Subject: Tethered underwater inspection robot with sonar

We are a firm of twelve and build survey equipment to order, mostly single units for waterworks, dams and harbours. We need a tethered, hovering underwater robot that maps sediment and walls, and expect to build 10 a year.

It must pass a 700 mm square hatch, stand no taller than 800 mm and weigh at most 35 kg. It dives to 5 m in fresh or salt water. It must move in any direction without turning first, turn on the spot, and hold its place in a 0.4 m/s current from any side. If the power fails, it must rise by itself.

It carries a camera with lights and two instruments of ours. The profiling sonar weighs 2.8 kg and is 194 mm tall with its plug. Its head is 118 mm across, its shoulder 122 mm across at 58 mm up, and its case above that 89.6 mm, with four radial M4 threads at 100 mm up. The laser scanner is 48 mm square and 51 mm high, with four M3 threads on a 38 mm square. It works in air, at least 100 mm above the water while the robot floats, and is only IP67, so it must come off by hand before a dive.

Our console gives 300 V DC, up to 10 A, with earth and a data pair in one tether. The keyed five-way plug locks by an M16 x 1 sleeve; the cable grip takes an 8 mm shackle.

Crews lift it by one hook, by a two-leg sling with a spreader bar, or haul it out by the tether. Each way must bear four times its weight without lasting damage. It stands on a flat quay without a cradle, and anything on top must bear a hand leaning on it, 100 N downward. A propeller must be changeable on the quay without opening the dry space.

We have saws, lathes, mills, a press brake and a welding bay. Suppliers nearby do moulding, casting, printing, laser and water-jet cutting, coating and circuit boards.

---

**1. What the water, the hook and the hand ask**

- Pressure at 5 m: 1,000 × 9.81 × 5 = 49 kPa.
- Current: I take the robot as a solid block 0.65 m wide and 0.71 m high, with a drag coefficient of 1.2. That gives 0.5 × 1,000 × 1.2 × 0.46 × 0.4² = 44 N. Five metres of 10 mm tether add 5 N, so 49 N is needed from any side.
- Lifting: 4 × 32 kg × 9.81 = 1,260 N.
- A hand on top: 100 N downward, at the worst edge.

**2. An upright, round hull with the sonar under it**

The electronics need about 11 litres. A horizontal tube of 150 mm bore would be 620 mm long, which leaves 40 mm at each end of the hatch for caps, plugs and guards. I choose an upright hull of 290 mm bore, where everything is reached from above.

The sonar hangs on the hull's axis. Beside the hull it would sit 226 mm out and weigh about 13 N in water. Its 2.9 N m against a righting moment of 315 N × 27 mm = 8.5 N m would list the robot by about 20 degrees.

The sonar sets the height: 22 mm of ground clearance, 194 mm of sonar and 34 mm for its lead put the hull's floor at 250 mm.

**3. Eight equal thrusters**

Four drive thrusters lie level and tangential, at 45 degrees to the bow. Four lift thrusters stand between them. All sit 229 mm from the axis and are one bought type: 35 N ahead, 29 N astern, with 0.4 N m at 3,075 rpm.

The weakest direction is along a diagonal, where only two drive thrusters push: 2 × 29 = 58 N, against 49 N. Three drive thrusters at 120 degrees would give 29 + 2 × 14.5 × 0.5 = 43.5 N, too little. Yaw gets 4 × 29 × 0.229 = 27 N m. The lift thrusters push down with 140 N and up with 116 N.

Each thruster stands on a 6061 mount on a lug of the floor plate. Two M5 screws release it for a propeller change, outside the dry space.

**4. A bolted sheet frame**

Four legs, four rails and a cross-shaped top frame are 5052 sheet, 3 mm thick for the legs and 4 mm for the rails and the top frame. A welded tube frame would need a jig and straightening; laser-cut pieces locate each other by their holes. The hull's flange rests on the top frame, and the lid's screws pass through it into clinch nuts there.

On a flat quay each foot carries 80 N. The frame's arm is weakest at the float-stud holes, 85 mm in from the leg's face. A hand leaning on an arm right at those holes raises its foot to 140 N. In 3 mm sheet that would give 140 × 85 / 71 mm³ = 168 MPa, just above the alloy's guaranteed proof stress of about 160 MPa. The top frame is therefore 4 mm thick. Its section is 71 × (4/3)² = 126 mm³, which sees 80 × 85 / 126 = 54 MPa when the robot stands and 140 × 85 / 126 = 94 MPa under the leaning hand. Rails and floats brace the arms and aren't counted here. The leg screws are 10 mm long, on 1 mm washers, so that they end flush with their clinch nuts and clear of the floats.

**5. Buoyancy that can be trimmed**

A rigid foam float sits inside each leg, high up, so that the robot rights itself. Each displaces (130 × 60 + 38 × 159) × 192 − 20 × 136 × 153 mm³ = 2.2 litres. The subtracted term is a flooded slot that sets the lift.

I estimate 32.8 litres and 32.1 kg with cables and trim weights. That leaves 7 N upward in fresh water. Salt water adds 8 N, which three more zinc discs cancel at 2.6 N each. Eight discs under the floor are both ballast and anodes.

**6. Acetal hull, aluminium floor**

Acetal doesn't corrode and keeps the frame apart from live circuits. Pressure hardly loads the 20 mm wall: 0.049 × 165 / 20 = 0.4 MPa. Its thickness gives room for the seal and for twelve inserts of 8 mm. The 18 mm lid sees about 3.5 MPa, and twice that at its central hole.

The floor plate is 6061, because it must cool the converters. Main seals are 3.5 mm cord in grooves 2.7 mm deep, squeezed by 23%. The lid has a radial and a face ring.

**7. Three ways to lift**

- One hook: a 12 mm rod of cold-drawn 316, 500 MPa proof, stands 103 mm aft of the axis. The robot hangs 15 degrees askew, so the side force is 326 N, acting 225 mm above the rod's foot. That is 73 N m on 168 mm³, or 438 MPa, plus 11 MPa of tension. A 10 mm rod would reach about 750 MPa and bend. On the axis the robot would hang straighter, but the rod's lock nut would shade 7 degrees of the scanner's view instead of 4.
- Spreader bar: two M6 eye bolts, rated at 75 kg each, pass through lid, hull and top frame. Each takes 630 N.
- Tether: a 5 mm anchor plate under two stern screws takes the shackle, so the plug carries no pull.

**8. A mast for camera and scanner**

The camera housing stands on a post at the bow, with a lamp on each side. Four spacers carry a 156 mm disc above it, which holds the scanner and keeps glitter from the water out of it. The disc's underside is 140 mm above the lid.

A hand on the disc's front rim gives 100 N × 121 mm = 12 N m at the housing's seat. A hollow M16 x 1 stem clamps that joint with 6 kN; it would open at about 6,000 × 34 / 8 = 26 N m. The camera's and the scanner's leads run inside the stem.

**9. Power and heat**

Eight thrusters take 8 × 17 = 136 A at 12 V, so two isolated 100 A converters feed four each. A third, smaller one feeds the controls. Each group has a fuse board and four speed controllers.

About 70 W leave the decks through four hexagon pillars. One tier conducts 4 × 167 × 419 × 10⁻⁶ / 0.03 = 9 W/K, so it costs 8 K.

**10. Cables**

Motor leads hang in short loops under the floor and enter through potted M10 penetrators. Inside, leads from below lie in notches or pass the upper deck's hatch, so both decks lift out past them once these are disconnected. Leads to the lid have slack for 120 mm of lift.

**Making ten a year**

No piece justifies a mould or die.

- Laser-cut: legs, rails, top frame, clamp ring, anchor, decks, heat spreader, panes, gasket, bezel, camera plate, lamp brackets and mast disc. Legs and rails are then bent.
- Milled: hull (from tube), lid, floor plate, thruster mounts and camera housing.
- Turned: rod, its foot and backing plate, mast post, stem, spacers, pillars, port ring, sonar holder and float studs.
- Routed foam: eight float halves. Sawn tube: float sleeves. Circuit boards to our own layout: two fuse boards and the control board.
- Bought: thrusters, camera, lamps, converters, speed controllers, computer, network modules, sensors, penetrators, connectors, seals, anodes and fasteners. Sonar and scanner are yours.

**Assembly and service**

1. Bolt the legs to the top frame and the rails to the legs; lower the hull in and fix it with three countersunk screws.
2. Fit converters, penetrators and first pillars to the floor plate, and screw it on from below.
3. Add trim discs, thrusters, floats, sonar holder and sonar.
4. Lower in the first deck and connect its leads, then do the same with the second.
5. Build up the lid with rod and mast, draw it down crosswise, test by vacuum and trim in a pool.

For service the lid comes off first; three of its own screws jack it up.

**Check against the brief**

- Hatch and height: met when level, 628 × 628 × 706 mm against 700 × 700 × 800 mm. On the single hook it hangs askew and takes nearly the whole 700 mm; on the tether it hangs at 58 degrees and takes about 800 mm, which doesn't pass. Can your crews always use the spreader bar at the hatch? Until you answer, this stays open; if not, the lifting points must move.
- Mass: met by estimate, 32.1 kg, or 33.0 kg with the discs for salt water, against 35 kg; to be weighed.
- 5 m depth: stresses are low; seals to be tested.
- Current: met by calculation, 58 N at standstill against 49 N; drag, and the thrust left in a current, to be tested.
- Free movement and turning: met.
- Rising without power: 7 N by estimate; to be tested. It floats about 3 degrees bow up, which the lift thrusters correct.
- Scanner height: about 140 mm with the lid awash, against 100 mm; to be tested.
- Scanner off by hand: met, with four thumb screws and a screwed plug.
- Supply: met, 6.5 A and 7.7 A at the peak, against 10 A.
- Fits: met, a keyed five-pin M16 x 1 socket, an 8.5 mm hole for the shackle, a 90 mm bore with screws 100 mm up for the sonar, and a 38 mm square for the scanner.
- Lifting: met on paper: 449 MPa against 500 MPa at the rod, 630 N against 736 N at each eye bolt, and at most 1,260 × 95 / 4 / 169 mm³ = 177 MPa against about 205 MPa across the hole of the tether's anchor. The discs for salt water add 3%, which brings the rod to 462 MPa. The rod's margin is thin, so each robot needs a proof lift.
- Hand load: met by calculation for mast and frame; to be tested. The mast's seat sees 12 N m against 26 N m, and a frame arm that is leaned on sees 94 MPa against about 160 MPa. The disc sees about 100 × 122 / 180 mm³ = 68 MPa at its front spacers. Whether the scanner's turning head bears 100 N isn't shown: we need its limit from you, or it needs a guard.
- Flat quay: met, 54 MPa. Rocking on two feet on uneven ground doubles this to 108 MPa, which the arms also bear.
- Propeller change: two screws outside the dry space release the thruster, and four of its own release the motor with the propeller. A drive thruster must slide sideways off its lug before it comes down; whether its short lead allows that is to be tested.
- Trade-off: the legs' sides shade eight sectors of about 7 degrees each from the sonar. Turning the robot fills them.

design.py (build123d, millimetres) builds the pieces and their assembly, and ends with product, the parts list, where each made piece names the folder of its shop programs. Its other words: bodies: what moves as one, the first standing still; joins: how the copies of a body hold; joints: a tree, each at 0 in the pose drawn; cables: drawn only; order: each copy with the way it comes from, and how far; show: about six seconds of the product at work; yearly: how many are made in a year; spec: the ratings, loads, sizes and flows of such a product; drives: what moves each axis; balances: it walks, flies, swims or balances. Part 1 of 4:

FILE: design.py
"""Hovering underwater inspection robot: an acetal pressure hull in a four-legged frame, with eight thrusters, a sonar and a sensor mast.

The bow is -y. Legs, floats and thrusters are laid out at a station that faces -y, and turned about the hull's axis.
"""
import math

from build123d import *


# Threads and seals
PITCH = {3: 0.5, 4: 0.7, 5: 0.8, 6: 1, 8: 1.25, 10: 1.5, 12: 1.75}
TAP_DRILL = {3: 2.5, 4: 3.3, 5: 4.2, 6: 5, 8: 6.8, 10: 8.5}
CLEAR = {3: 3.4, 4: 4.5, 5: 5.5, 6: 6.6, 10: 10.2, 12: 12.2}
CLINCH_HOLE = 6.4  # shank of an M5 self-clinching nut
GROOVE = {1.5: (2, 1.1), 2: (2.7, 1.5), 3.5: (4.7, 2.7)}  # O-ring cord: width and depth of its groove
LEAD_IN, SEAL_LEAD_ANGLE = 0.5, 20  # an O-ring enters its bore on a cone of this angle a side
COUNTERSINK = {3: 6.8, 5: 11.5}  # for ISO 10642 heads
INSERT, INSERT_ROOM = {3: (4, 6), 4: (5, 8)}, 2  # hole and length of a heat-set insert, and the room under it
FINE_PITCH = 1  # of the floor's inserts, the mast's stem and the connectors' barrels
DOWEL_D, DOWEL_L, DOWEL_SEAT, DOWEL_HOLE = 5, 18, 4.9, 5.2  # ISO 2338

# Frame
SHEET, FRAME_T, BEND_R = 3, 4, 4  # the top frame is thicker, for a hand that leans on its arms
LEG_ANGLES, SIDE_ANGLES = (45, 135, 225, 315), (0, 90, 180, 270)
LEG_R, LEG_W, LEG_H = 325, 188, 415
LEG_FOOT, LEG_LIP, LEG_EAR, LEG_EAR_W = 28, 22, 48, 27  # flanges, from the outer face
WINDOW_W, WINDOW_R = 130, 8
LOWER_WINDOW, UPPER_WINDOW = (21, 196), (212, 396)
LEG_HOLE_X = 80
LEG_SPARE_HOLES = ((72, 10), (174, 10), (361, 8))  # height and diameter; for fittings
LEG_TOP_HOLE_Z, LEG_TOP_HOLE_D = 404, 8
RAIL_Z, RAIL_H, RAIL_T, RAIL_CORNER, RAIL_END = 9, 26, 4, 122, 46  # corner and end: from the leg's middle
RAIL_BOLTS = ((-82, 26.5), (-57, 17.5), (57, 26.5), (82, 17.5))
ARM_TIP, ARM_TIP_R, ARM_SIDE_AT, ARM_SIDE_R = 316, 12, 268, 174
ARM_WINDOW, ARM_WINDOW_W, ARM_WINDOW_R = (200, 303), 134, 10
ARM_BOLTS = [(s * x, r) for s in (-1, 1) for x, r in ((84, 288), (75, 303))]
FRAME_TOP, LEG_WASHER_T = LEG_H + FRAME_T, 1

# Floats
FLOAT_HALF, FLOAT_TOP, FLOAT_H, FLOAT_DEEP = 96, 409, 219, 130
FLOAT_ARM, FLOAT_LEG = 60, 38  # thickness of the level and of the upright limb
FLOAT_CORNER, FLOAT_THROAT, FLOAT_EDGE = 8, 6.5, 4
FLOAT_FACE = LEG_R - SHEET
FLOAT_BOLT_Z = 250
FLOOD_W, FLOOD_HALF, FLOOD_ROOF, FLOOD_VENT_D, FLOOD_VENT = 20, 68, 66, 6, (30, 15)  # a flooded slot in the upright limb sets the buoyancy
FLUTE_W, FLUTE_DEEP, FLUTE_Y, FLUTE_PITCH, FLUTE_COUNT = 2, 1, (23, 49), 9, 6  # a row of grooves in the top of each half
FLUTES = [FLUTE_PITCH * (k + 1) for k in range(FLUTE_COUNT)]
SLEEVE_D, SLEEVE_WALL, SLEEVE_HOLE = 8, 1, 8.2  # takes the bolt's preload off the foam
STUD_X, STUD_R, STUD_D, STUD_SUNK, STUD_TAP = 81, 240, 12, 28, 11  # bonded into the foam
STUD_L = STUD_SUNK + LEG_H - FLOAT_TOP

# Hull, lid and floor plate
HULL_R, HULL_Z, HULL_TOP = 165, 258, 427
BORE_R, BORE_LEAD_L, PILOT_PLAY = 145, 3.5, 0.15  # wall of 20
BORE_LEAD = BORE_LEAD_L * math.tan(math.radians(SEAL_LEAD_ANGLE))
HULL_H = HULL_TOP - HULL_Z
FLANGE_R, FLANGE_T = 196, 8
LID_BOLT_R, BOLT_COUNT, BOLT_START, EYE_ANGLES, EYE_TURN = 184, 12, 15, (165, 345), 25
HULL_SCREW_START, JACK_START, HULL_SCREW_SUNK = 90, 30, 0.15  # three screws keep the hull in the frame, three threads jack the lid off
EYE_BOLT_D, EYE_BOLT_L, EYE_WASHER_T = 6, 35, 1.6  # shank
DOME_R, DOME_H, DOME_BEVEL, DOME_BEVEL_ANGLE = 172, 33, 12, 30
LID_T, SPIGOT_H, SPIGOT_BORE_R, SPIGOT_SEAL_Z, SPIGOT_GROOVE_W = 18, 13, 135, -6, 4.3
LID_TOP = HULL_TOP + DOME_H
CLAMP_R, CLAMP_T = (173, 193), 3
CLAMP_TOP = HULL_TOP + FLANGE_T + CLAMP_T
ANCHOR_ANGLES, ANCHOR_Y, ANCHOR_T, ANCHOR_EDGE, ANCHOR_HOLE = (75, 105), 212, 5, 10, 8.5  # the tether's anchor at the stern, for an 8 mm shackle
MAIN_CORD, LID_SEAL, SPIGOT_SEAL, FLOOR_SEAL = 3.5, 306, 284, 294  # O-ring bores
FLOOR_RIM, FLOOR_T, FLOOR_BOLT_R, LONG_TAP = 8, 18, 157, 14
FLOOR_HOLE, FLOOR_WASHER_T = 6.2, 1.2  # room for the acetal to shrink and swell, under a conical spring washer
FLOOR_INSERT_D, FLOOR_INSERT_L, FLOOR_INSERT_PILOT = 8, 10, 7.2  # a self-tapping insert, wider than that hole, so that the plate bears on it
TRIM_R, TRIM_COUNT, TRIM_D, TRIM_H, TRIM_SEAT = 88, 8, 60, 16, 8  # zinc discs under the floor plate
FLOOR_Z = HULL_Z - FLOOR_RIM
FLOOR_TOP = FLOOR_Z + FLOOR_T
GLAND_R, GLAND_START, GLAND_HEAD, GLAND_HEAD_R, GLAND_L, GLAND_BORE = 130, 22.5, 9, 8.7, 25, 6.5
GLAND_SEAL, SOCKET_SEAL, SMALL_CORD, FACE_CORD = 12, 15, 1.5, 2  # O-rings
DEPTH_AT, VENT_AT, LEAK_AT, EARTH_AT, PROBE_LEAD_Y = (GLAND_R, 0), (-GLAND_R, 0), (0, -118), (0, 118), 14

# Thruster, bought complete: z runs with the flow from the duct's front face, and the mounting pad faces +y
THRUSTER_R, LIFT_Z, DRIVE_Z = 229, 271, 279
DUCT_R, DUCT_BORE_R, DUCT_L = 48.5, 39, 42
PAD_Y, PAD_W, PAD_Z, PAD_SQUARE, PAD_THREAD = 49.5, 30, 22, 19, 6  # four M3 on a 19 mm square
HUB_R, CUP_R, CONE_WALL = 20, 16, 2
TAIL_Z, TAIL_SHOULDER, TAIL_TIP, NOSE_TIP = 33.5, 35.5, 64, -37
STRUT_Z, STRUT_T = (34, 41), 2.6
BASE_Z, WEB_Z, TUBE_END = (-8, 6.5), (-2, 1), 24
ARM_T, FOOT_W, FOOT_R, FOOT_END, FOOT_SCREW_Z, MOULD_PLAY = 5.5, 8, 44, 13, 6.5, 0.2
FOOT_HOLE_L = 9
NOSE_SCREW_X, NOSE_SEAT, LEAD_Y, LEAD_Z, LEAD_D = 13, -14, 11.5, -11, 7
DRAIN_D, DRAIN_Z, DRAIN_PITCH, DRAIN_COUNT = 2.5, -19, 5, 3  # a row of holes in the nose cone, opposite the lead
STATOR_R, STATOR_Z, STATOR_BORE = 14, (9, 24), 10
BELL_R, BELL_Z, BELL_END, BELL_VENT_R, BELL_VENT_D = 18, (7, 30), 3.5, 10, 5
BUSH_D, BUSH_PLAY, BUSH_L, BUSH_FLANGE, BUSH_T, END_PLAY = 5.5, 0.1, 4, 9.5, 0.75, 0.15
SHAFT_D, COLLAR_D, COLLAR_L = 4, 12, 5
COLLAR_Z = WEB_Z[0] - BUSH_T - END_PLAY - COLLAR_L
PROP_R, PROP_PITCH, PROP_END, BLADE_Z, BLADE_EDGE = 38, 84, 2.5, 20, 0.8
BLADE_ROWS = ((16.5, 20, 3), (24, 27, 2.5), (31, 29, 2.1), (38.5, 24, 1.6))  # radius, chord, thickness
MOUNT_W, MOUNT_H, MOUNT_T, MOUNT_BOLT_X, MOUNT_EDGE, MOUNT_SINK = 44, 49, 14, 17, 2, 6.5
MOUNT_KEY_D = 7  # lets out the arm screw that lies in the pad
LUG_R = THRUSTER_R - PAD_Y
LUG_CORNER, LUG_ROOT = 3, 6.5

# Sonar
SONAR_Z, SONAR_HEAD_R, SONAR_HEAD_H, SONAR_RING_R, SONAR_RING_H, SONAR_BODY_R, SONAR_H = 22, 59, 50, 61, 8, 44.8, 180
BOOT_NOTCHES, BOOT_NOTCH_D, BOOT_NOTCH_H = 12, 7, 12  # over the screws of the boot
HOLDER_Z = SONAR_Z + SONAR_HEAD_H + SONAR_RING_H
HOLDER_H = FLOOR_Z - HOLDER_Z
HOLDER_R, HOLDER_BORE_R, HOLDER_SLOT_W, HOLDER_SLOT, HOLDER_SCREW_Z = 55, 45, 58, (13, 152), 42
HOLDER_END, HOLDER_HOLE_D, HOLDER_BOLT_R = 8, 40, 32

# Fittings on the lid
PORT_R, PORT_FLANGE, PORT_SLEEVE_R, PORT_BORE_R, PORT_SEAL = 40, 3, 21, 18, 84
PORT_PANE_R, PORT_PANE_T, PORT_BOLT_R, PORT_WASHER_T = 54, 4, 48.5, 0.8
LID_GLANDS = ((-46, -79), (46, -79))  # the lamps' penetrator, and a blank
SOCKET_AT, SOCKET_L, SOCKET_AF, SOCKET_SUNK, SOCKET_SEAT_R, SOCKET_WASHER_T = (-55, 105), 25, 21, 3, 2, 2.5  # the tether socket's hexagon is sunk in the lid, against turning
SOCKET_BARREL_D, SOCKET_BARREL = 16, (7, 24)  # threaded for the plug's locking sleeve
SOCKET_CAP_D, SOCKET_CAP_L, SOCKET_CAP_TOP = 21, 14, 3
ROD_D = 12
ROD_Y, ROD_L, ROD_END_D, ROD_END, ROD_THREAD = 103, 221, 10, 21, 19
ROD_SEAT_D, ROD_SEAT_L, ROD_STUD_D, ROD_STUD, ROD_RELIEF_D, ROD_RELIEF, ROD_RELIEF_R = 11.95, 33, 10, 15, 7.7, 4, 1
FLANGE_D, ROD_FOOT_T, ROD_BOSS_D, ROD_BOSS_H, ROD_BOLT_R = 62, 6, 18, 14, 22.5
BACKING_T, BACKING_TAP, BACKING_SEAL, BACKING_EARTH_X = 14, 8.5, 52, 16
BACKING_BOSS_D, BACKING_H, BACKING_ROD_TAP = 20, 26, 17.5
EYE_NUT_Z = 652
HANG_TILT, HAUL_TILT = 15, 58  # from the upright to the line from the centre of mass through the rod's eye, and through the tether's anchor

# Mast
MAST_Y, POST_D, POST_H, POST_FOOT_T, POST_BOLT_R = -105, 21, 45, 5, 24
POST_BORE, POST_PLAY, POST_PILOT, MAST_SEAL = 16.2, 0.06, LID_T + 1, 26  # the pilot passes right through the lid, so that the stem's nut bears on metal
POST_FLANGE_D, POST_FLANGE_T, POST_SEAL = 34, 4, 19  # the camera housing's seat
POST_PIN_Y, POST_PIN_D, POST_PIN_L, POST_PIN_SEAT, POST_PIN_DRILL, POST_PIN_HOLE = 14, 3, 10, 2.98, 2.8, 3.1  # an ISO 2338 dowel clocks the head
POST_PIN_SUNK = POST_PIN_L - POST_FLANGE_T
STEM_D, STEM_WALL, STEM_L, STEM_THREAD = 16, 2, 85, 14  # a hollow stud that draws the head down on the post
POST_LEADS = {"camera": (-1, -2.5), "scanner data": (0, 2.4), "scanner supply": (3.2, -0.8)}  # place of each cable in the post
CAMERA_Y, CAMERA_W, CAMERA_DEEP, CAMERA_CORNER = -125, 55, 47, 3
CAMERA_Z = LID_TOP + POST_H + CAMERA_W / 2
CAVITY_W, CAVITY_DEEP, CAVITY_R = 33, 35, 5.5  # depth
CAMERA_WALL = (CAMERA_W - CAVITY_W) / 2
BEZEL_PITCH, BEZEL_T, PANE_T, GASKET_T, GASKET_SET, BEZEL_OPENING = 15, 2, 3, 1, 0.85, 35
LENS_Z, PLATE_W, PLATE_T, PLATE_BOTTOM, PLATE_SCREWS, PLATE_STANDOFF = 2, 22, 2, -15, ((-7, -11), (7, -11)), 25
LAMP_X, LAMP_Y, LAMP_L, LAMP_SCREW_Y, LAMP_SCREW_PITCH = 52, -124, 66, -94, 14
BRACKET_W, BRACKET_H, BRACKET_T, BRACKET_PITCH = 26, 53, 4, 43
SPACER_D, SPACER_L, SPACER_STUD, SPACER_TAP = 8, 40, 8, 9  # threads
SPACERS = [(x, y) for x in (-22, 22) for y in (-104, -84)]
DISC_D, DISC_Y = 156, -148
DISC_Z = CAMERA_Z + CAMERA_W / 2 + SPACER_L
SCANNER_W, SCANNER_SCREWS, SCANNER_LEAD_Y, SCANNER_LEAD_HOLE = 48, 38, 12, (26, 20)  # screws, lead and the hole that its plug passes
WET_THREAD_L, WET_HEAD, WET_BARREL_D, WET_BARREL_END, WET_SLEEVE_D = 10, 6, 12, 16, 16  # the scanner's wet connector, behind the camera
WET_SLEEVE_Z, WET_BOOT_Z, WET_BOOT_L, WET_PLUG_END, CAP_STRAP_T, CAP_AT = 7.2, 23, 14, 28, 1, (-20, 35)

# Inside the hull
CONVERTER_Y, CONVERTER, CONVERTER_HOLES = 47, (130, 66, 22), (120, 54)
DECK_R, DECK_POST_R, DECK_POST = 140, 126, 30
PILLAR_AF, PILLAR_STUD, PILLAR_TAP, PILLAR_RELIEF, PILLAR_RELIEF_D = 22, 11, 12, 2, 4.6
LOWER_DECK_Z = FLOOR_TOP + DECK_POST
UPPER_DECK_Z = LOWER_DECK_Z + SHEET + 2 * DECK_POST
HATCH_R, TAB_W, TAB_END_R, KEY_HOLE = 76, 16, 28, 4
CHIMNEY_X, CHIMNEY_W, NOTCH_R, NOTCH_W = 80, 34, 116, 26
LEAD_NOTCH_Y, LEAD_NOTCH_W = 96, 16
ESC_R, ESC, ESC_HOLES = 93, (34, 18, 14), 24
PCB_T, LOW_STANDOFF, STANDOFF = 1.6, 5, 8
FUSE_BOARD_R, FUSE_BOARD_EDGE, FUSE_BOARD_HOLES = 66, 6, ((-42, 42), (0, 31), (42, 42))
FUSE_STUDS, FUSE_TERMINAL_R = ((9, 15), (-9, 15)), 59
CONTROL_R, CONTROL_HOLE_R, CONTROL_PLUG_R, CONTROL_LEAD_R = 60, 36, 52, 72
CONTROL_PLUGS = {"computer": 352, "depth": 8, "supply": 82, "sonar": 98, "modem": 135, "switch": 180, "lamps": 225, "attitude": 262, "leak": 278, "scanner": 315}  # bearing of each socket
COMPUTER_AT, COMPUTER, COMPUTER_HOLES = (104, 0), (56, 85), (46, 76)
CHIP_W, CHIP_H, GAP_PAD_T = 24, 2.4, 2  # the computer's processor faces down, on a soft pad
SPREADER, SPREADER_T, SPREADER_CORNER, SPREADER_SCREWS = (36, 110), 4, 6, (-47, -20, 20, 47)
SWITCH_AT, MODEM_AT, MODULE_W, MODULE_HOLES = (-100, -28), (-100, 28), 45, 38
FILTER_AT, FILTER, FILTER_HOLES, FILTER_LEAD_X = (0, 104), (64, 40, 26), 74, 56
CONTROL_SUPPLY_AT, CONTROL_SUPPLY, CONTROL_SUPPLY_HOLES = (0, -102), (60, 37, 14), 70
ATTITUDE_AT, ATTITUDE, ATTITUDE_HOLES = (-84, -74), (28, 24, 12), 36  # under the lid, far from the thrusters' leads
EARTH_STUD_L, EARTH_STUD_SUNK, EARTH_WASHER_T, EARTH_NUT_H = 20, 7, 0.5, 3.2
EARTH_LUG_Z = EARTH_WASHER_T + EARTH_NUT_H

UP, DOWN = (Align.CENTER, Align.CENTER, Align.MIN), (Align.CENTER, Align.CENTER, Align.MAX)


def polar(r, angle):
    return r * math.cos(math.radians(angle)), r * math.sin(math.radians(angle))


def circle_of(r, count, start=0, centre=(0, 0)):
    return [(centre[0] + x, centre[1] + y) for x, y in (polar(r, start + k * 360 / count) for k in range(count))]


def corners(w, h, centre=(0, 0)):
    return [(centre[0] + a * w / 2, centre[1] + b * h / 2) for a in (-1, 1) for b in (-1, 1)]


def turned(points, angles):
    """The points, copied about the origin by each angle."""
    return [polar(math.hypot(x, y), math.degrees(math.atan2(y, x)) + a) for a in angles for x, y in points]


def level(points, z):
    return [(x, y, z) for x, y in points]


# Hole patterns
GLAND_ANGLES = [GLAND_START + 45 * k for k in range(8)]
LID_BOLTS = circle_of(LID_BOLT_R, BOLT_COUNT, BOLT_START)
EYES = [polar(LID_BOLT_R, a) for a in EYE_ANGLES]
LID_SCREWS = [p for p in LID_BOLTS if all(math.dist(p, eye) > 1 for eye in EYES)]
ANCHOR_SCREWS = [polar(LID_BOLT_R, a) for a in ANCHOR_ANGLES]
HULL_SCREWS, JACKS = circle_of(LID_BOLT_R, 3, HULL_SCREW_START), circle_of(LID_BOLT_R, 3, JACK_START)
LID_DOWEL, FLOOR_DOWEL = (LID_BOLT_R, 0), (FLOOR_BOLT_R, 0)
TRIM_BOLTS = circle_of(TRIM_R, TRIM_COUNT)
FLOOR_BOLTS = circle_of(FLOOR_BOLT_R, BOLT_COUNT, BOLT_START)
MOUNT_BOLTS = turned([(s * MOUNT_BOLT_X, MOUNT_T / 2 - LUG_R) for s in (-1, 1)], SIDE_ANGLES + LEG_ANGLES)
FLOOR_GLANDS = [polar(GLAND_R, a) for a in GLAND_ANGLES] + [(0, 0)]
HOLDER_BOLTS = circle_of(HOLDER_BOLT_R, 4, 45)
CONVERTER_BOLTS = turned(corners(*CONVERTER_HOLES, (0, CONVERTER_Y)), (0, 180))
DECK_POSTS = circle_of(DECK_POST_R, 4, 45)
PORT_BOLTS = circle_of(PORT_BOLT_R, 12)
POST_BOLTS, ROD_BOLTS = circle_of(POST_BOLT_R, 8, 22.5), circle_of(ROD_BOLT_R, 8, 22.5)
BEZEL_BOLTS = turned([(BEZEL_PITCH * k, 1.5 * BEZEL_PITCH) for k in (-0.5, 0.5, 1.5)], SIDE_ANGLES)
ESC_BOLTS = turned([(ESC_R, s * ESC_HOLES / 2) for s in (-1, 1)], GLAND_ANGLES)
FUSE_BOARD_BOLTS = turned(FUSE_BOARD_HOLES, (0, 180))
CONTROL_BOLTS = circle_of(CONTROL_HOLE_R, 4, 45)
UPPER_BOARD_BOLTS = CONTROL_BOLTS + corners(*COMPUTER_HOLES, COMPUTER_AT) + corners(MODULE_HOLES, MODULE_HOLES, SWITCH_AT) + corners(MODULE_HOLES, MODULE_HOLES, MODEM_AT)
LEAK_LEAD, EARTH_LEAD = (0, LEAK_AT[1] + PROBE_LEAD_Y), (0, EARTH_AT[1] - PROBE_LEAD_Y)
UPPER_UNIT_BOLTS = [(at[0] + s * pitch / 2, at[1]) for at, pitch in ((FILTER_AT, FILTER_HOLES), (CONTROL_SUPPLY_AT, CONTROL_SUPPLY_HOLES)) for s in (-1, 1)]
SPREADER_BOLTS = [(COMPUTER_AT[0], COMPUTER_AT[1] + y) for y in SPREADER_SCREWS]
ATTITUDE_BOLTS = [(ATTITUDE_AT[0] + s * ATTITUDE_HOLES / 2, ATTITUDE_AT[1]) for s in (-1, 1)]


# Features

def section(*points):
    """Half a section, as (radius, z), to revolve about z."""
    with BuildSketch(Plane.XZ) as half:
        with BuildLine():
            Polyline(*points, close=True)
        make_face()
    return half.sketch


def drill_depth(m, depth):
    """How deep the drill goes for a blind thread."""
    return depth + 2 * PITCH[m]


def tapped(m, depth):
    """The room of a blind thread and its drilled end, from z = 0 down."""
    r, end = TAP_DRILL[m] / 2, drill_depth(m, depth)
    with BuildPart() as hole:
        revolve(section((0, 0), (m / 2, 0), (m / 2, -depth), (r, -depth), (r, -end), (0, -end - r * math.tan(math.radians(20)))), Axis.Z)
    return hole.part


def face_groove(bore, cord):
    """The room of an O-ring's groove, from z = 0 down; the ring lies against its inner wall."""
    width, depth = GROOVE[cord]
    with BuildPart() as groove:
        revolve(section((bore / 2, 0), (bore / 2 + width, 0), (bore / 2 + width, -depth), (bore / 2, -depth)), Axis.Z)
    return groove.part


def countersunk(m, depth):
    """The room of an ISO 10642 screw, from z = 0 down."""
    head, r = COUNTERSINK[m] / 2, CLEAR[m] / 2
    with BuildPart() as hole:
        revolve(section((0, 0), (head, 0), (r, r - head), (r, -depth), (0, -depth)), Axis.Z)
    return hole.part


def insert_seat(m):
    """The room of a heat-set insert, from z = 0 down."""
    d, length = INSERT[m]
    with BuildPart() as hole:
        Cylinder(d / 2, length + INSERT_ROOM, align=DOWN)
    return hole.part


def flange_holes():
    """The holes of the lid's screws and of the two eye bolts."""
    with BuildSketch() as holes:
        with Locations(*LID_SCREWS):
            Circle(CLEAR[5] / 2)
        with Locations(*EYES):
            Circle(CLEAR[EYE_BOLT_D] / 2)
    return holes.sketch


# Frame

def leg_openings():
    """Windows and holes of a leg, as seen from outside."""
    with BuildSketch() as openings:
        for (low, high), round_end in ((LOWER_WINDOW, -1), (UPPER_WINDOW, 1)):
            straight = high - low - WINDOW_W / 2
            centre = high - WINDOW_W / 2 if round_end > 0 else low + WINDOW_W / 2
            with Locations((0, centre)):
                Circle(WINDOW_W / 2)
            with Locations((0, centre - round_end * straight / 2)):
                Rectangle(WINDOW_W, straight)
        fillet([v for v in openings.vertices() if min(abs(v.Y - LOWER_WINDOW[1]), abs(v.Y - UPPER_WINDOW[0])) < 0.01], WINDOW_R)
        for z, d in (*LEG_SPARE_HOLES, (FLOAT_BOLT_Z, CLEAR[5])):
            with Locations((-LEG_HOLE_X, z), (LEG_HOLE_X, z)):
                Circle(d / 2)
        with Locations(*RAIL_BOLTS):
            Circle(CLEAR[5] / 2)
    return openings.sketch


def leg_ear_cuts():
    """What is cut from the top flange: the bay between its ears, and the holes of the clinch nuts. y runs inward from the outer face."""
    with BuildSketch() as cuts:
        with Locations((0, LEG_LIP + LEG_EAR / 2)):
            RectangleRounded(LEG_W - 2 * LEG_EAR_W, LEG_EAR, ARM_WINDOW_R)
        with Locations(*[(x, LEG_R - r) for x, r in ARM_BOLTS]):
            Circle(CLINCH_HOLE / 2)
    return cuts.sketch


def make_leg():
    """A plate with a flange bent inward at each end; the origin is the middle of its outer face, on the floor."""
    with BuildPart() as leg:
        with BuildSketch(Plane.YZ) as side:
            with BuildLine():
                Polyline((LEG_FOOT, 0), (0, 0), (0, LEG_H), (LEG_EAR, LEG_H), (LEG_EAR, LEG_H - SHEET), (SHEET, LEG_H - SHEET), (SHEET, SHEET), (LEG_FOOT, SHEET), close=True)
            make_face()
            fillet([v for v in side.vertices() if abs(v.X - SHEET) < 0.01], BEND_R)
            fillet([v for v in side.vertices() if abs(v.X) < 0.01], BEND_R + SHEET)
        extrude(amount=LEG_W / 2, both=True)
        extrude(Plane.XZ * leg_openings(), amount=SHEET, both=True, mode=Mode.SUBTRACT)
        extrude(Plane.XY.offset(LEG_H) * leg_ear_cuts(), amount=SHEET, both=True, mode=Mode.SUBTRACT)
        with BuildSketch(Plane.XZ):
            with Locations((0, LEG_TOP_HOLE_Z)):
                Circle(LEG_TOP_HOLE_D / 2)
        extrude(amount=SHEET, both=True, mode=Mode.SUBTRACT)
    return leg.part


RAIL_HALF = (FLOAT_FACE - RAIL_CORNER) * math.sqrt(0.5)  # from the middle to the corner, outside
RAIL_Y = -(FLOAT_FACE + RAIL_CORNER) * math.sqrt(0.5)


def make_rail():
    """A strip with both ends bent 45 degrees; the origin is the middle of its lower outer edge."""
    run = polar(RAIL_CORNER - RAIL_END, 45)[0]
    inset, mitre = polar(RAIL_T, 45)[0], RAIL_T * math.tan(math.radians(22.5))
    right = [(RAIL_HALF, 0), (RAIL_HALF + run, run), (RAIL_HALF + run - inset, run + inset), (RAIL_HALF - mitre, RAIL_T)]
    with BuildPart() as rail:
        with BuildSketch() as plan:
            Polygon(*right, *[(-x, y) for x, y in reversed(right)], align=None)
            fillet([v for v in plan.vertices() if abs(v.Y - RAIL_T) < 0.01], BEND_R)
            fillet([v for v in plan.vertices() if abs(v.Y) < 0.01], BEND_R + RAIL_T)
        extrude(amount=RAIL_H)
        with Locations(*[Pos(0, -RAIL_Y, -RAIL_Z) * Rot(0, 0, -math.copysign(45, x)) * Pos(x, -FLOAT_FACE, z) * Rot(90, 0, 0) for x, z in RAIL_BOLTS]):
            Cylinder(CLEAR[5] / 2, 4 * RAIL_T, mode=Mode.SUBTRACT)
    return rail.part


def make_top_frame():
    """A cross with hollow sides and a window in each arm; the hull hangs in its middle."""
    with BuildPart() as frame:
        with BuildSketch() as plan:
            Rectangle(2 * ARM_TIP, 2 * ARM_TIP)
            with Locations(*corners(2 * ARM_SIDE_AT, 2 * ARM_SIDE_AT)):
                Circle(ARM_SIDE_R, mode=Mode.SUBTRACT)
            fillet([v for v in plan.vertices() if max(abs(v.X), abs(v.Y)) > ARM_TIP - 0.01], ARM_TIP_R)
            Circle(HULL_R + LEAD_IN, mode=Mode.SUBTRACT)
            with PolarLocations(sum(ARM_WINDOW) / 2, 4):
                RectangleRounded(ARM_WINDOW[1] - ARM_WINDOW[0], ARM_WINDOW_W, ARM_WINDOW_R, mode=Mode.SUBTRACT)
            with Locations(*turned([*ARM_BOLTS, (-STUD_X, STUD_R), (STUD_X, STUD_R)], SIDE_ANGLES)):
                Circle(CLEAR[5] / 2, mode=Mode.SUBTRACT)
            with Locations(*turned(LID_SCREWS + HULL_SCREWS, [-LEG_ANGLES[0]])):
                Circle(CLINCH_HOLE / 2, mode=Mode.SUBTRACT)
            with Locations(*turned(EYES, [-LEG_ANGLES[0]])):
                Circle(CLEAR[EYE_BOLT_D] / 2, mode=Mode.SUBTRACT)
        extrude(amount=FRAME_T)
    return frame.part


def float_outline():
    """A float from the side: an inverted L, from its outer top corner inward and down."""
    with BuildSketch() as side:
        Polygon((0, 0), (0, -FLOAT_H), (FLOAT_LEG, -FLOAT_H), (FLOAT_LEG, -FLOAT_ARM), (FLOAT_DEEP, -FLOAT_ARM), (FLOAT_DEEP, 0), align=None)
        throat = [v for v in side.vertices() if math.dist((v.X, v.Y), (FLOAT_LEG, -FLOAT_ARM)) < 0.01]
        outer = [v for v in side.vertices() if v not in throat]
        fillet(outer, FLOAT_CORNER)
        fillet(side.vertices().sort_by_distance((FLOAT_LEG, -FLOAT_ARM, 0))[0], FLOAT_THROAT)
    return side.sketch


def flood_slot():
    """Seen from the seam; it runs out through the limb's lower end, where the water comes in and drains."""
    with BuildSketch() as slot:
        with Locations((FLOAT_LEG / 2, -FLOOD_ROOF - (FLOAT_H + FLOOD_W - FLOOD_ROOF) / 2)):
            SlotOverall(FLOAT_H + FLOOD_W - FLOOD_ROOF, FLOOD_W, rotation=90)
    return slot.sketch


def make_right_float():
    """Half a float, from the glued seam at x = 0."""
    with BuildPart() as half:
        extrude(Plane.YZ * float_outline(), amount=FLOAT_HALF, dir=(1, 0, 0))
        fillet(half.faces().sort_by(Axis.X)[-1].edges(), FLOAT_EDGE)
        extrude(Plane.YZ * flood_slot(), amount=FLOOD_HALF, dir=(1, 0, 0), mode=Mode.SUBTRACT)
        with Locations((*FLOOD_VENT, 0)):
            Cylinder(FLOOD_VENT_D / 2, FLOOD_ROOF + FLOOD_W / 2, align=DOWN, mode=Mode.SUBTRACT)  # lets the air out, under the leg's top flange
        with BuildSketch():
            with Locations(*[(x, sum(FLUTE_Y) / 2) for x in FLUTES]):
                SlotCenterToCenter(FLUTE_Y[1] - FLUTE_Y[0], FLUTE_W, rotation=90)
        extrude(amount=-FLUTE_DEEP, mode=Mode.SUBTRACT)
        with Locations((STUD_X, FLOAT_FACE - STUD_R, 0)):
            Cylinder(STUD_D / 2, STUD_SUNK, align=DOWN, mode=Mode.SUBTRACT)
        with Locations(Pos(LEG_HOLE_X, 0, FLOAT_BOLT_Z - FLOAT_TOP) * Rot(90, 0, 0)):
            Cylinder(SLEEVE_HOLE / 2, FLOAT_LEG, align=DOWN, mode=Mode.SUBTRACT)
    return half.part


def make_left_float():
    with BuildPart() as half:
        mirror(make_right_float(), Plane.YZ)
    return half.part


def make_float_sleeve():
    with BuildPart() as sleeve:
        Cylinder(SLEEVE_D / 2, FLOAT_LEG, align=UP)
        Cylinder(SLEEVE_D / 2 - SLEEVE_WALL, FLOAT_LEG, align=UP, mode=Mode.SUBTRACT)
    return sleeve.part


STUD_GROOVES, STUD_GROOVE_W, STUD_GROOVE_D, STUD_GLUE = (5, 11), 3, 9, 0.2  # keys for the epoxy


def make_float_stud():
    with BuildPart() as stud:
        Cylinder((STUD_D - STUD_GLUE) / 2, STUD_L, align=UP)
        chamfer(stud.edges().filter_by(GeomType.CIRCLE), LEAD_IN)
        for z in STUD_GROOVES:
            revolve(section((STUD_GROOVE_D / 2, z), (STUD_D, z), (STUD_D, z + STUD_GROOVE_W), (STUD_GROOVE_D / 2, z + STUD_GROOVE_W)), Axis.Z, mode=Mode.SUBTRACT)
        with Locations((0, 0, STUD_L)):
            add(tapped(5, STUD_TAP), mode=Mode.SUBTRACT)
    return stud.part


# Pressure hull

def make_hull():
    """A flanged tube; the origin is the middle of its lower end."""
    neck = HULL_H - FLANGE_T
    with BuildPart() as hull:
        revolve(section((BORE_R + LEAD_IN, 0), (HULL_R, 0), (HULL_R, neck), (FLANGE_R, neck), (FLANGE_R, HULL_H - LEAD_IN), (FLANGE_R - LEAD_IN, HULL_H),
                        (BORE_R + BORE_LEAD, HULL_H), (BORE_R, HULL_H - BORE_LEAD_L), (BORE_R, LEAD_IN)), Axis.Z)
        with Locations((0, 0, HULL_H)):
            add(face_groove(LID_SEAL, MAIN_CORD), mode=Mode.SUBTRACT)
        extrude(Plane.XY.offset(neck) * flange_holes(), amount=FLANGE_T, mode=Mode.SUBTRACT)
        with Locations(*level(HULL_SCREWS, HULL_H)):
            add(countersunk(5, FLANGE_T), mode=Mode.SUBTRACT)
        with Locations((*LID_DOWEL, neck)):
            Cylinder(DOWEL_SEAT / 2, FLANGE_T, align=UP, mode=Mode.SUBTRACT)
        with Locations(FLOOR_DOWEL):
            Cylinder(DOWEL_SEAT / 2, DOWEL_L - FLOOR_RIM, align=UP, mode=Mode.SUBTRACT)
        with Locations(*FLOOR_BOLTS):
            Cylinder(FLOOR_INSERT_PILOT / 2, FLOOR_INSERT_L + INSERT_ROOM, align=UP, mode=Mode.SUBTRACT)
    return hull.part


SEAT_PLAY = 0.2


def socket_seat():
    """The pocket that keeps the tether socket's hexagon from turning."""
    with BuildSketch() as seat:
        with Locations(SOCKET_AT):
            RegularPolygon((SOCKET_AF + SEAT_PLAY) / 2, 6, major_radius=False)
        fillet(seat.vertices(), SOCKET_SEAT_R)
    return seat.sketch


def make_lid():
    """A raised lid with a sealed spigot; the origin is the middle of its flange's underside."""
    spigot, ceiling = BORE_R - PILOT_PLAY, DOME_H - LID_T
    depth = GROOVE[MAIN_CORD][1]
    low, high = SPIGOT_SEAL_Z - SPIGOT_GROOVE_W / 2, SPIGOT_SEAL_Z + SPIGOT_GROOVE_W / 2
    with BuildPart() as lid:
        revolve(section((0, ceiling), (SPIGOT_BORE_R, ceiling), (SPIGOT_BORE_R, -SPIGOT_H), (spigot - 1, -SPIGOT_H), (spigot, 1 - SPIGOT_H),
                        (spigot, low), (BORE_R - depth, low), (BORE_R - depth, high), (spigot, high), (spigot, 0),
                        (FLANGE_R - LEAD_IN, 0), (FLANGE_R, LEAD_IN), (FLANGE_R, FLANGE_T), (DOME_R, FLANGE_T),
                        (DOME_R, DOME_H - DOME_BEVEL * math.tan(math.radians(DOME_BEVEL_ANGLE))), (DOME_R - DOME_BEVEL, DOME_H), (0, DOME_H)), Axis.Z)
        with BuildSketch():
            add(flange_holes())
            with Locations(*JACKS):
                Circle(2.5)  # M5: three of the lid's screws go in here, and push it off its spigot's O-ring
            with Locations(LID_DOWEL):
                Circle(DOWEL_HOLE / 2)
        extrude(amount=FLANGE_T, mode=Mode.SUBTRACT)
        with Locations(*[Pos(x, y, ceiling) * Rot(180, 0, 0) for x, y in ATTITUDE_BOLTS]):
            add(insert_seat(3), mode=Mode.SUBTRACT)
        with BuildSketch(Plane.XY.offset(ceiling)):
            Circle(PORT_SLEEVE_R + SEAT_PLAY / 2)
            with Locations((0, MAST_Y)):
                Circle(POST_D / 2)
            with Locations(*LID_GLANDS):
                Circle(CLEAR[10] / 2)
            with Locations(SOCKET_AT, (0, ROD_Y)):
                Circle(CLEAR[12] / 2)
            with Locations(*[(x, ROD_Y + y) for x, y in ROD_BOLTS]):
                Circle(CLEAR[4] / 2)
        extrude(amount=LID_T, mode=Mode.SUBTRACT)
        extrude(Plane.XY.offset(DOME_H) * socket_seat(), amount=SOCKET_SUNK, dir=(0, 0, -1), mode=Mode.SUBTRACT)
        with Locations((0, 0, DOME_H)):
            Cylinder(PORT_R + SEAT_PLAY / 2, PORT_FLANGE, align=DOWN, mode=Mode.SUBTRACT)
            add(face_groove(PORT_SEAL, FACE_CORD), mode=Mode.SUBTRACT)
            with Locations(*PORT_BOLTS):
                add(insert_seat(3), mode=Mode.SUBTRACT)
        with Locations((0, MAST_Y, DOME_H)):
            add(face_groove(MAST_SEAL, FACE_CORD), mode=Mode.SUBTRACT)
            with Locations(*POST_BOLTS):
                add(insert_seat(4), mode=Mode.SUBTRACT)
    return lid.part


def make_clamp_ring():
    """Spreads the load of the lid's bolts over the plastic."""
    with BuildPart() as ring:
        with BuildSketch():
            Circle(CLAMP_R[1])
            Circle(CLAMP_R[0], mode=Mode.SUBTRACT)
            add(flange_holes(), mode=Mode.SUBTRACT)
            with Locations(*JACKS, LID_DOWEL):
                Circle(CLEAR[5] / 2, mode=Mode.SUBTRACT)
        extrude(amount=CLAMP_T)
    return ring.part


def make_tether_anchor():
    """Lies on the clamp ring under the two stern screws, and takes the shackle of the tether's cable grip on the fore-and-aft line."""
    with BuildPart() as anchor:
        with BuildSketch():
            Polygon(ANCHOR_SCREWS[0], (0, ANCHOR_Y), ANCHOR_SCREWS[1], align=None)
            offset(amount=ANCHOR_EDGE)
            Circle(CLAMP_R[0], mode=Mode.SUBTRACT)
            with Locations(*ANCHOR_SCREWS):
                Circle(CLEAR[5] / 2, mode=Mode.SUBTRACT)
            with Locations((0, ANCHOR_Y)):
                Circle(ANCHOR_HOLE / 2, mode=Mode.SUBTRACT)
        extrude(amount=ANCHOR_T)
    return anchor.part


def floor_outline():
    """The hull's circle, with a lug for each thruster."""
    with BuildSketch() as plan:
        Circle(HULL_R)
        with PolarLocations(LUG_R - MOUNT_T, 8):
            RectangleRounded(2 * MOUNT_T, MOUNT_W, LUG_CORNER)
        fillet([v for v in plan.vertices() if abs(math.hypot(v.X, v.Y) - HULL_R) < 0.01], LUG_ROOT)
    return plan.sketch


FLOOR_TAP = 9.5


def make_floor_plate():
    """Closes the hull, carries the thrusters and the sonar, and gives the heat of converters and decks to the water."""
    with BuildPart() as plate:
        extrude(floor_outline(), amount=FLOOR_RIM)
        Cylinder(BORE_R - PILOT_PLAY, FLOOR_T, align=UP)
        chamfer(plate.edges().group_by(Axis.Z)[-1], LEAD_IN)
        with Locations((0, 0, FLOOR_RIM)):
            add(face_groove(FLOOR_SEAL, MAIN_CORD), mode=Mode.SUBTRACT)
        for points, d in (([*FLOOR_BOLTS, FLOOR_DOWEL], FLOOR_HOLE), (MOUNT_BOLTS, CLEAR[5])):
            with Locations(*points):
                Cylinder(d / 2, FLOOR_RIM, align=UP, mode=Mode.SUBTRACT)
        with Locations(*FLOOR_GLANDS, DEPTH_AT, VENT_AT):
            Cylinder(CLEAR[10] / 2, FLOOR_T, align=UP, mode=Mode.SUBTRACT)
        with Locations(*level([*CONVERTER_BOLTS, LEAK_AT, EARTH_AT], FLOOR_T)):
            add(tapped(4, FLOOR_TAP), mode=Mode.SUBTRACT)
        with Locations(*level(DECK_POSTS, FLOOR_T)):
            add(tapped(6, PILLAR_TAP), mode=Mode.SUBTRACT)
        with Locations(*[Pos(x, y) * Rot(180, 0, 0) for x, y in TRIM_BOLTS]):
            add(tapped(6, FLOOR_TAP), mode=Mode.SUBTRACT)
        with Locations(*[Pos(x, y) * Rot(180, 0, 0) for x, y in HOLDER_BOLTS]):
            add(tapped(5, FLOOR_TAP), mode=Mode.SUBTRACT)
    return plate.part


# Thrusters

LIFT_PAD_H, DRIVE_PAD_H, MOUNT_SINK_D = LIFT_Z + PAD_Z - HULL_Z, DRIVE_Z - HULL_Z, 6
LIFT_KEYS = [(0, LIFT_PAD_H - PAD_Z + FOOT_SCREW_Z)]
DRIVE_KEYS = [(s * (PAD_Z - FOOT_SCREW_Z), DRIVE_PAD_H) for s in (-1, 1)]


def mount_outline():
    with BuildSketch(Plane.XZ) as face:
        Rectangle(MOUNT_W, MOUNT_H, align=(Align.CENTER, Align.MIN))
        fillet(face.vertices().group_by(Axis.Y)[-1], MOUNT_EDGE)
    return face.sketch


def thruster_mount(pad_h, keys):
    """A post on a lug of the floor plate; the thruster's pad lies on its face y = 0."""
    with BuildPart() as mount:
        extrude(mount_outline(), amount=MOUNT_T, dir=(0, 1, 0))
        with Locations(*[Pos(x, MOUNT_T, z) * Rot(-90, 0, 0) for x, z in corners(PAD_SQUARE, PAD_SQUARE, (0, pad_h))]):
            Cylinder(CLEAR[3] / 2, MOUNT_T, align=DOWN, mode=Mode.SUBTRACT)
            Cylinder(MOUNT_SINK_D / 2, MOUNT_SINK, align=DOWN, mode=Mode.SUBTRACT)
        with Locations(*[Pos(x, MOUNT_T, z) * Rot(-90, 0, 0) for x, z in keys]):
            Cylinder(MOUNT_KEY_D / 2, MOUNT_T, align=DOWN, mode=Mode.SUBTRACT)
        with Locations(*[Pos(s * MOUNT_BOLT_X, MOUNT_T / 2) * Rot(180, 0, 0) for s in (-1, 1)]):
            add(tapped(5, LONG_TAP), mode=Mode.SUBTRACT)
    return mount.part


def make_lift_mount():
    return thruster_mount(LIFT_PAD_H, LIFT_KEYS)


def make_drive_mount():
    return thruster_mount(DRIVE_PAD_H, DRIVE_KEYS)


# The thruster is bought complete, with its potted lead. Its parts are drawn as fitted, without their hidden screws, clip and inserts

def cone(r, base, shoulder, tip, blunt):
    """Half the section of a fairing: straight from base to shoulder, then curved to its tip."""
    way = math.copysign(1, tip - base)
    with BuildSketch(Plane.XZ) as half:
        with BuildLine():
            Polyline((0, tip), (0, base), (r, base), (r, shoulder))
            Spline((r, shoulder), (0, tip), tangents=((0, way), (-1, way * (1 - blunt))), tangent_scalars=(1.25, 1))
        make_face()
    return half.sketch


def duct_section():
    """A nozzle with a rounded mouth and a flared outlet."""
    with BuildSketch(Plane.XZ) as half:
        with BuildLine():
            RadiusArc((DUCT_R - 2.5, 0), (DUCT_R, 2.5), -2.5)
            Polyline((DUCT_R, 2.5), (DUCT_R, 12), (DUCT_R - 1, 18), (DUCT_R - 1.5, DUCT_L - 1.5))
            RadiusArc((DUCT_R - 1.5, DUCT_L - 1.5), (DUCT_R - 4, DUCT_L - 0.5), -1.5)
            RadiusArc((DUCT_R - 4, DUCT_L - 0.5), (DUCT_BORE_R, 27), -23)
            Line((DUCT_BORE_R, 27), (DUCT_BORE_R, 10))
            RadiusArc((DUCT_BORE_R, 10), (DUCT_R - 2.5, 0), -11)
        make_face()
    return half.sketch


FOOT_SCREW_R, PAD_HOLES = DUCT_R - 0.3, corners(PAD_SQUARE, PAD_SQUARE, (0, PAD_Z))
RADIAL = [Rot(0, 0, a) * Rot(0, 90, 0) for a in SIDE_ANGLES]  # z points outward along each arm


def make_duct():
    """The nozzle, with its mounting pad, and the tail cone on four struts."""
    with BuildPart() as duct:
        with BuildSketch(Plane.XZ.offset(-PAD_Y)):
            with Locations((0, DUCT_L / 2 - 0.5)):
                RectangleRounded(PAD_W, DUCT_L - 5, 5)
        extrude(amount=PAD_Y - DUCT_BORE_R)
        Cylinder(DUCT_R - 3, DUCT_L, align=UP, mode=Mode.SUBTRACT)
        revolve(duct_section(), Axis.Z)
        revolve(cone(HUB_R, TAIL_Z, TAIL_SHOULDER, TAIL_TIP, 0.1), Axis.Z)
        for angle in LEG_ANGLES:
            with BuildSketch(Plane.YZ.rotated((0, 0, angle))):
                with Locations((0, sum(STRUT_Z) / 2)):
                    SlotOverall(STRUT_Z[1] - STRUT_Z[0], STRUT_T, rotation=90)
            extrude(amount=DUCT_R - 3)
        revolve(cone(HUB_R - CONE_WALL, TAIL_Z, TAIL_SHOULDER, TAIL_TIP - 3, 0.1), Axis.Z, mode=Mode.SUBTRACT)
        with PolarLocations(FOOT_R + MOULD_PLAY - 5, 4):
            Box(10, FOOT_W + 2 * MOULD_PLAY, FOOT_END, align=UP, mode=Mode.SUBTRACT)
        with Locations(*[Pos(0, 0, FOOT_SCREW_Z) * way * Pos(0, 0, FOOT_SCREW_R) for way in RADIAL]):
            add(countersunk(3, 5), mode=Mode.SUBTRACT)
            Cylinder(COUNTERSINK[3] / 2, 3, align=UP, mode=Mode.SUBTRACT)
        with Locations(*[Pos(x, PAD_Y, z) * Rot(-90, 0, 0) for x, z in PAD_HOLES]):
            Cylinder(1.5, PAD_THREAD, align=DOWN, mode=Mode.SUBTRACT)
    return duct.part


def base_arm():
    """A swept strut with rounded edges, and the foot that sits in the duct's pocket."""
    with BuildPart() as arm:
        extrude(section((CUP_R + 1, BASE_Z[0]), (DUCT_BORE_R + 3, 2.6), (DUCT_BORE_R + 3, 12), (CUP_R + 1, BASE_Z[1] - 0.8)), amount=ARM_T / 2, both=True)
        fillet([e for e in arm.edges() if e.length > HUB_R], 2.4)
        extrude(section((DUCT_BORE_R, FOOT_END), (DUCT_BORE_R, 6), (DUCT_BORE_R + 1.5, 1.5), (FOOT_R, 1.2), (FOOT_R, FOOT_END)), amount=FOOT_W / 2, both=True)
    return arm.part

def make_motor_base():
    """A cup on four arms, with the tube that carries the stator and both bushes."""
    with BuildPart() as base:
        seat = STATOR_BORE / 2
        revolve(section((BUSH_D / 2, WEB_Z[0]), (CUP_R, WEB_Z[0]), (CUP_R, BASE_Z[0]), (HUB_R, BASE_Z[0]), (HUB_R, BASE_Z[1]), (CUP_R, BASE_Z[1]), (CUP_R, WEB_Z[1]),
                        (seat + 1.5, WEB_Z[1]), (seat + 1.5, BASE_Z[1] - 1), (seat, BASE_Z[1] - 1), (seat, TUBE_END - LEAD_IN), (seat - LEAD_IN, TUBE_END), (BUSH_D / 2, TUBE_END)), Axis.Z)
        with PolarLocations(0, 4):
            add(base_arm())
        with Locations((-NOSE_SCREW_X, 0, BASE_Z[0]), (NOSE_SCREW_X, 0, BASE_Z[0])):
            Cylinder(3.8, WEB_Z[0] - BASE_Z[0], align=UP)
            Cylinder(1.45, WEB_Z[1] - BASE_Z[0], align=UP, mode=Mode.SUBTRACT)
        with Locations((0, LEAD_Y, WEB_Z[0])):
            Cylinder(LEAD_D / 2 + MOULD_PLAY, WEB_Z[1] - WEB_Z[0], align=UP, mode=Mode.SUBTRACT)
        with Locations(Rot(0, 0, LEG_ANGLES[2]) * Pos(HUB_R, 0, COLLAR_Z + COLLAR_L / 2 + 0.4) * Rot(0, 90, 0)):
            Cylinder(2, 10, mode=Mode.SUBTRACT)  # way in for the collar's key, and drain
        with Locations(*[Pos(0, 0, FOOT_SCREW_Z) * way * Pos(0, 0, FOOT_R) for way in RADIAL]):
            Cylinder(1.5, FOOT_HOLE_L, align=DOWN, mode=Mode.SUBTRACT)
    return base.part


def make_nose_cone():
    """A hollow fairing over the collar and the potted lead."""
    shoulder = BASE_Z[0] - 4
    with BuildPart() as nose:
        revolve(cone(HUB_R, BASE_Z[0], shoulder, NOSE_TIP, 1), Axis.Z)
        with BuildPart(mode=Mode.SUBTRACT):
            revolve(cone(HUB_R - CONE_WALL, BASE_Z[0], shoulder, NOSE_TIP + CONE_WALL, 1), Axis.Z)
            with Locations(*[(s * (NOSE_SCREW_X + 2), 0, BASE_Z[0]) for s in (-1, 1)]):
                Box(13, 9, -NOSE_TIP, align=DOWN, mode=Mode.SUBTRACT)
        with Locations((-NOSE_SCREW_X, 0, NOSE_SEAT), (NOSE_SCREW_X, 0, NOSE_SEAT)):
            Cylinder(CLEAR[3] / 2, -NOSE_SEAT, align=UP, mode=Mode.SUBTRACT)
            Cylinder(3, -NOSE_TIP, align=DOWN, mode=Mode.SUBTRACT)
        with BuildSketch(Plane.XZ.offset(-HUB_R)):
            with Locations((0, BASE_Z[0])):
                SlotCenterToCenter(2 * (BASE_Z[0] - LEAD_Z), LEAD_D, rotation=90)
        extrude(amount=HUB_R - LEAD_Y, mode=Mode.SUBTRACT)
        with BuildSketch(Plane.XZ):
            with Locations((0, DRAIN_Z)), GridLocations(DRAIN_PITCH, 0, DRAIN_COUNT, 1):
                Circle(DRAIN_D / 2)
        extrude(amount=HUB_R, mode=Mode.SUBTRACT)
    return nose.part


def blade():
    """One blade of constant pitch, along x."""
    with BuildPart() as one:
        for r, chord, thickness in BLADE_ROWS:
            slope = math.degrees(math.atan(PROP_PITCH / (2 * math.pi * r)))
            with BuildSketch(Plane((r, 0, BLADE_Z), x_dir=(0, *polar(1, slope)), z_dir=(1, 0, 0))):
                with BuildLine():
                    back = ThreePointArc((-chord / 2, BLADE_EDGE / 2), (0, thickness / 2), (chord / 2, BLADE_EDGE / 2))
                    face = ThreePointArc((chord / 2, -BLADE_EDGE / 2), (0, -thickness / 2), (-chord / 2, -BLADE_EDGE / 2))
                    Line(back @ 1, face @ 0)
                    Line(face @ 1, back @ 0)
                make_face()
        loft()
        Cylinder(PROP_R, DUCT_L, align=UP, mode=Mode.INTERSECT)
    return one.part


def make_right_propeller():
    """Three blades on a hub that fits over the motor's bell, and is vented like it."""
    bore = BELL_R
    with BuildPart() as propeller:
        with Locations((0, 0, BELL_Z[0])):
            Cylinder(HUB_R, BELL_Z[1] + PROP_END - BELL_Z[0], align=UP)
        with PolarLocations(0, 3, 10):
            add(blade())
        revolve(section((0, BELL_Z[0]), (bore + LEAD_IN, BELL_Z[0]), (bore, BELL_Z[0] + LEAD_IN), (bore, BELL_Z[1]), (0, BELL_Z[1])), Axis.Z, mode=Mode.SUBTRACT)
        with Locations(*level(circle_of(BELL_VENT_R, 4), BELL_Z[1])):
            Cylinder(BELL_VENT_D / 2, PROP_END, align=UP, mode=Mode.SUBTRACT)
    return propeller.part


def make_left_propeller():
    with BuildPart() as propeller:
        mirror(make_right_propeller(), Plane.YZ)
    return propeller.part


def make_shaft():
    with BuildPart() as shaft:
        Cylinder(SHAFT_D / 2, BELL_Z[1] - BASE_Z[0], align=UP)
        chamfer(shaft.edges().filter_by(GeomType.CIRCLE), 0.3)
    return shaft.part


def make_collar():
    with BuildPart() as collar:
        Cylinder(COLLAR_D / 2, COLLAR_L, align=UP)
        chamfer(collar.edges().filter_by(GeomType.CIRCLE), 0.3)
        Cylinder(SHAFT_D / 2, COLLAR_L, align=UP, mode=Mode.SUBTRACT)
    return collar.part


# Sonar holder

def holder_slot():
    """A window of the holder, round at the bottom."""
    low, high = HOLDER_SLOT
    with BuildSketch() as slot:
        with Locations((0, (low + high) / 2)):
            Rectangle(HOLDER_SLOT_W, high - low)
        fillet(slot.vertices().group_by(Axis.Y)[0], HOLDER_SLOT_W / 2 - 3)
        fillet(slot.vertices().group_by(Axis.Y)[-1], WINDOW_R)
    return slot.sketch


def make_sonar_holder():
    """A cup with four windows, open downward; the sonar's shoulder lies against its rim at z = 0."""
    end = HOLDER_H - HOLDER_END
    with BuildPart() as holder:
        revolve(section((HOLDER_BORE_R + 1, 0), (HOLDER_R, 0), (HOLDER_R, HOLDER_H), (HOLDER_HOLE_D / 2, HOLDER_H), (HOLDER_HOLE_D / 2, end), (HOLDER_BORE_R, end), (HOLDER_BORE_R, 1)), Axis.Z)
        for plane in (Plane.XZ, Plane.YZ):
            extrude(plane * holder_slot(), amount=HOLDER_R + 1, both=True, mode=Mode.SUBTRACT)
        with Locations(*level(HOLDER_BOLTS, end)):
            Cylinder(CLEAR[5] / 2, HOLDER_END, align=UP, mode=Mode.SUBTRACT)
        with Locations(*[Pos(0, 0, HOLDER_SCREW_Z) * Rot(0, 0, 45) * way for way in RADIAL]):
            Cylinder(CLEAR[4] / 2, HOLDER_R + 1, align=UP, mode=Mode.SUBTRACT)
    return holder.part


# Port and lifting rod

def make_port_ring():
    """Lines the hole in the lid and backs the pane; z = 0 is its top face."""
    with BuildPart() as ring:
        revolve(section((PORT_BORE_R, 0), (PORT_R, 0), (PORT_R, -PORT_FLANGE), (PORT_SLEEVE_R, -PORT_FLANGE), (PORT_SLEEVE_R, LEAD_IN - LID_T), (PORT_SLEEVE_R - LEAD_IN, -LID_T), (PORT_BORE_R, -LID_T)), Axis.Z)
    return ring.part


def make_port_pane():
    with BuildPart() as pane:
        with BuildSketch():
            Circle(PORT_PANE_R)
            with Locations(*PORT_BOLTS):
                Circle(CLEAR[3] / 2, mode=Mode.SUBTRACT)
        extrude(amount=PORT_PANE_T)
    return pane.part


def make_lifting_rod():
    """M10 for the eye above, an M10 stud with a rounded relief below its shoulder at z = 0; it is plain where the foot takes its bending."""
    r, end, seat, stud, relief = ROD_D / 2, ROD_END_D / 2, ROD_SEAT_D / 2, ROD_STUD_D / 2, ROD_RELIEF_D / 2
    neck = ROD_L - ROD_END
    with BuildPart() as rod:
        revolve(section((0, -ROD_STUD), (stud - 1, -ROD_STUD), (stud, 1 - ROD_STUD), (stud, -ROD_RELIEF), (relief, -ROD_RELIEF), (relief, 0), (seat, 0), (seat, ROD_SEAT_L),
                        (r, ROD_SEAT_L + 1), (r, neck - 2), (end, neck), (end, ROD_L - 1), (end - 1, ROD_L), (0, ROD_L)), Axis.Z)
        fillet([e for e in rod.edges().filter_by(GeomType.CIRCLE) if abs(e.radius - relief) < 0.01], ROD_RELIEF_R)
    return rod.part


def make_rod_foot():
    """Guides the rod in a reamed bore."""
    r, boss = FLANGE_D / 2, ROD_BOSS_D / 2
    with BuildPart() as foot:
        revolve(section((ROD_D / 2, 0), (r, 0), (r, ROD_FOOT_T - LEAD_IN), (r - LEAD_IN, ROD_FOOT_T), (boss, ROD_FOOT_T), (boss, ROD_BOSS_H), (ROD_D / 2, ROD_BOSS_H)), Axis.Z)
        with Locations(*ROD_BOLTS):
            Cylinder(CLEAR[4] / 2, ROD_FOOT_T, align=UP, mode=Mode.SUBTRACT)
    return foot.part


def make_backing_plate():
    """Takes the lifting load under the lid; its threads are blind, so its O-ring seals the holes of the rod and of all eight bolts."""
    with BuildPart() as plate:
        Cylinder(FLANGE_D / 2, BACKING_T, align=DOWN)
        Cylinder(BACKING_BOSS_D / 2, BACKING_H, align=DOWN)
        chamfer(plate.edges().group_by(Axis.Z)[-1], LEAD_IN)
        add(face_groove(BACKING_SEAL, FACE_CORD), mode=Mode.SUBTRACT)
        add(tapped(ROD_STUD_D, BACKING_ROD_TAP), mode=Mode.SUBTRACT)
        with Locations(*[Pos(x, y) for x, y in ROD_BOLTS], Pos(BACKING_EARTH_X, 0, -BACKING_T) * Rot(180, 0, 0)):
            add(tapped(4, BACKING_TAP), mode=Mode.SUBTRACT)
    return plate.part


# Mast

def make_mast_post():
    """A tube with a flange at each end, and a pilot through the lid; z = 0 lies on the lid. The stem in its bore keeps it under thrust."""
    bore, pilot, flange, neck = POST_BORE / 2, (POST_D - POST_PLAY) / 2, POST_FLANGE_D / 2, POST_H - POST_FLANGE_T
    with BuildPart() as post:
        revolve(section((bore, -POST_PILOT), (pilot - LEAD_IN, -POST_PILOT), (pilot, LEAD_IN - POST_PILOT), (pilot, 0), (FLANGE_D / 2, 0),
                        (FLANGE_D / 2, POST_FOOT_T - LEAD_IN), (FLANGE_D / 2 - LEAD_IN, POST_FOOT_T), (POST_D / 2, POST_FOOT_T), (POST_D / 2, neck),
                        (flange, neck), (flange, POST_H), (bore + LEAD_IN, POST_H), (bore, POST_H - LEAD_IN)), Axis.Z)
        with Locations(*POST_BOLTS):
            Cylinder(CLEAR[4] / 2, POST_FOOT_T, align=UP, mode=Mode.SUBTRACT)
        with Locations((0, 0, POST_H)):
            add(face_groove(POST_SEAL, SMALL_CORD), mode=Mode.SUBTRACT)
            with Locations((0, POST_PIN_Y)):
                Cylinder(POST_PIN_HOLE / 2, POST_FLANGE_T, align=DOWN, mode=Mode.SUBTRACT)
    return post.part


def make_mast_stem():
    """A tube with M16 x 1 at both ends, from the camera housing's floor at z = 0 down through the post to its nut under the lid.

    Its bore is open: the leads' plugs pass through it, and the hull's vacuum test takes in the camera housing."""
    with BuildPart() as stem:
        Cylinder(STEM_D / 2, STEM_L, align=DOWN)
        chamfer(stem.edges().filter_by(GeomType.CIRCLE), LEAD_IN)
        Cylinder(STEM_D / 2 - STEM_WALL, STEM_L, align=DOWN, mode=Mode.SUBTRACT)
    return stem.part


def camera_outline():
    with BuildSketch() as face:
        RectangleRounded(CAMERA_W, CAMERA_W, CAMERA_CORNER)
    return face.sketch


SMALL_TAP, SPACER_SEAT_TAP = 7.5, 9.5


def pin_seat():
    """The room of the head's dowel and its drilled end, from z = 0 up."""
    seat, r, end = POST_PIN_SEAT / 2, POST_PIN_DRILL / 2, POST_PIN_SUNK + 1
    with BuildPart() as hole:
        revolve(section((0, 0), (seat, 0), (seat, POST_PIN_SUNK), (r, POST_PIN_SUNK), (r, end), (0, end + r * math.tan(math.radians(20)))), Axis.Z)
    return hole.part
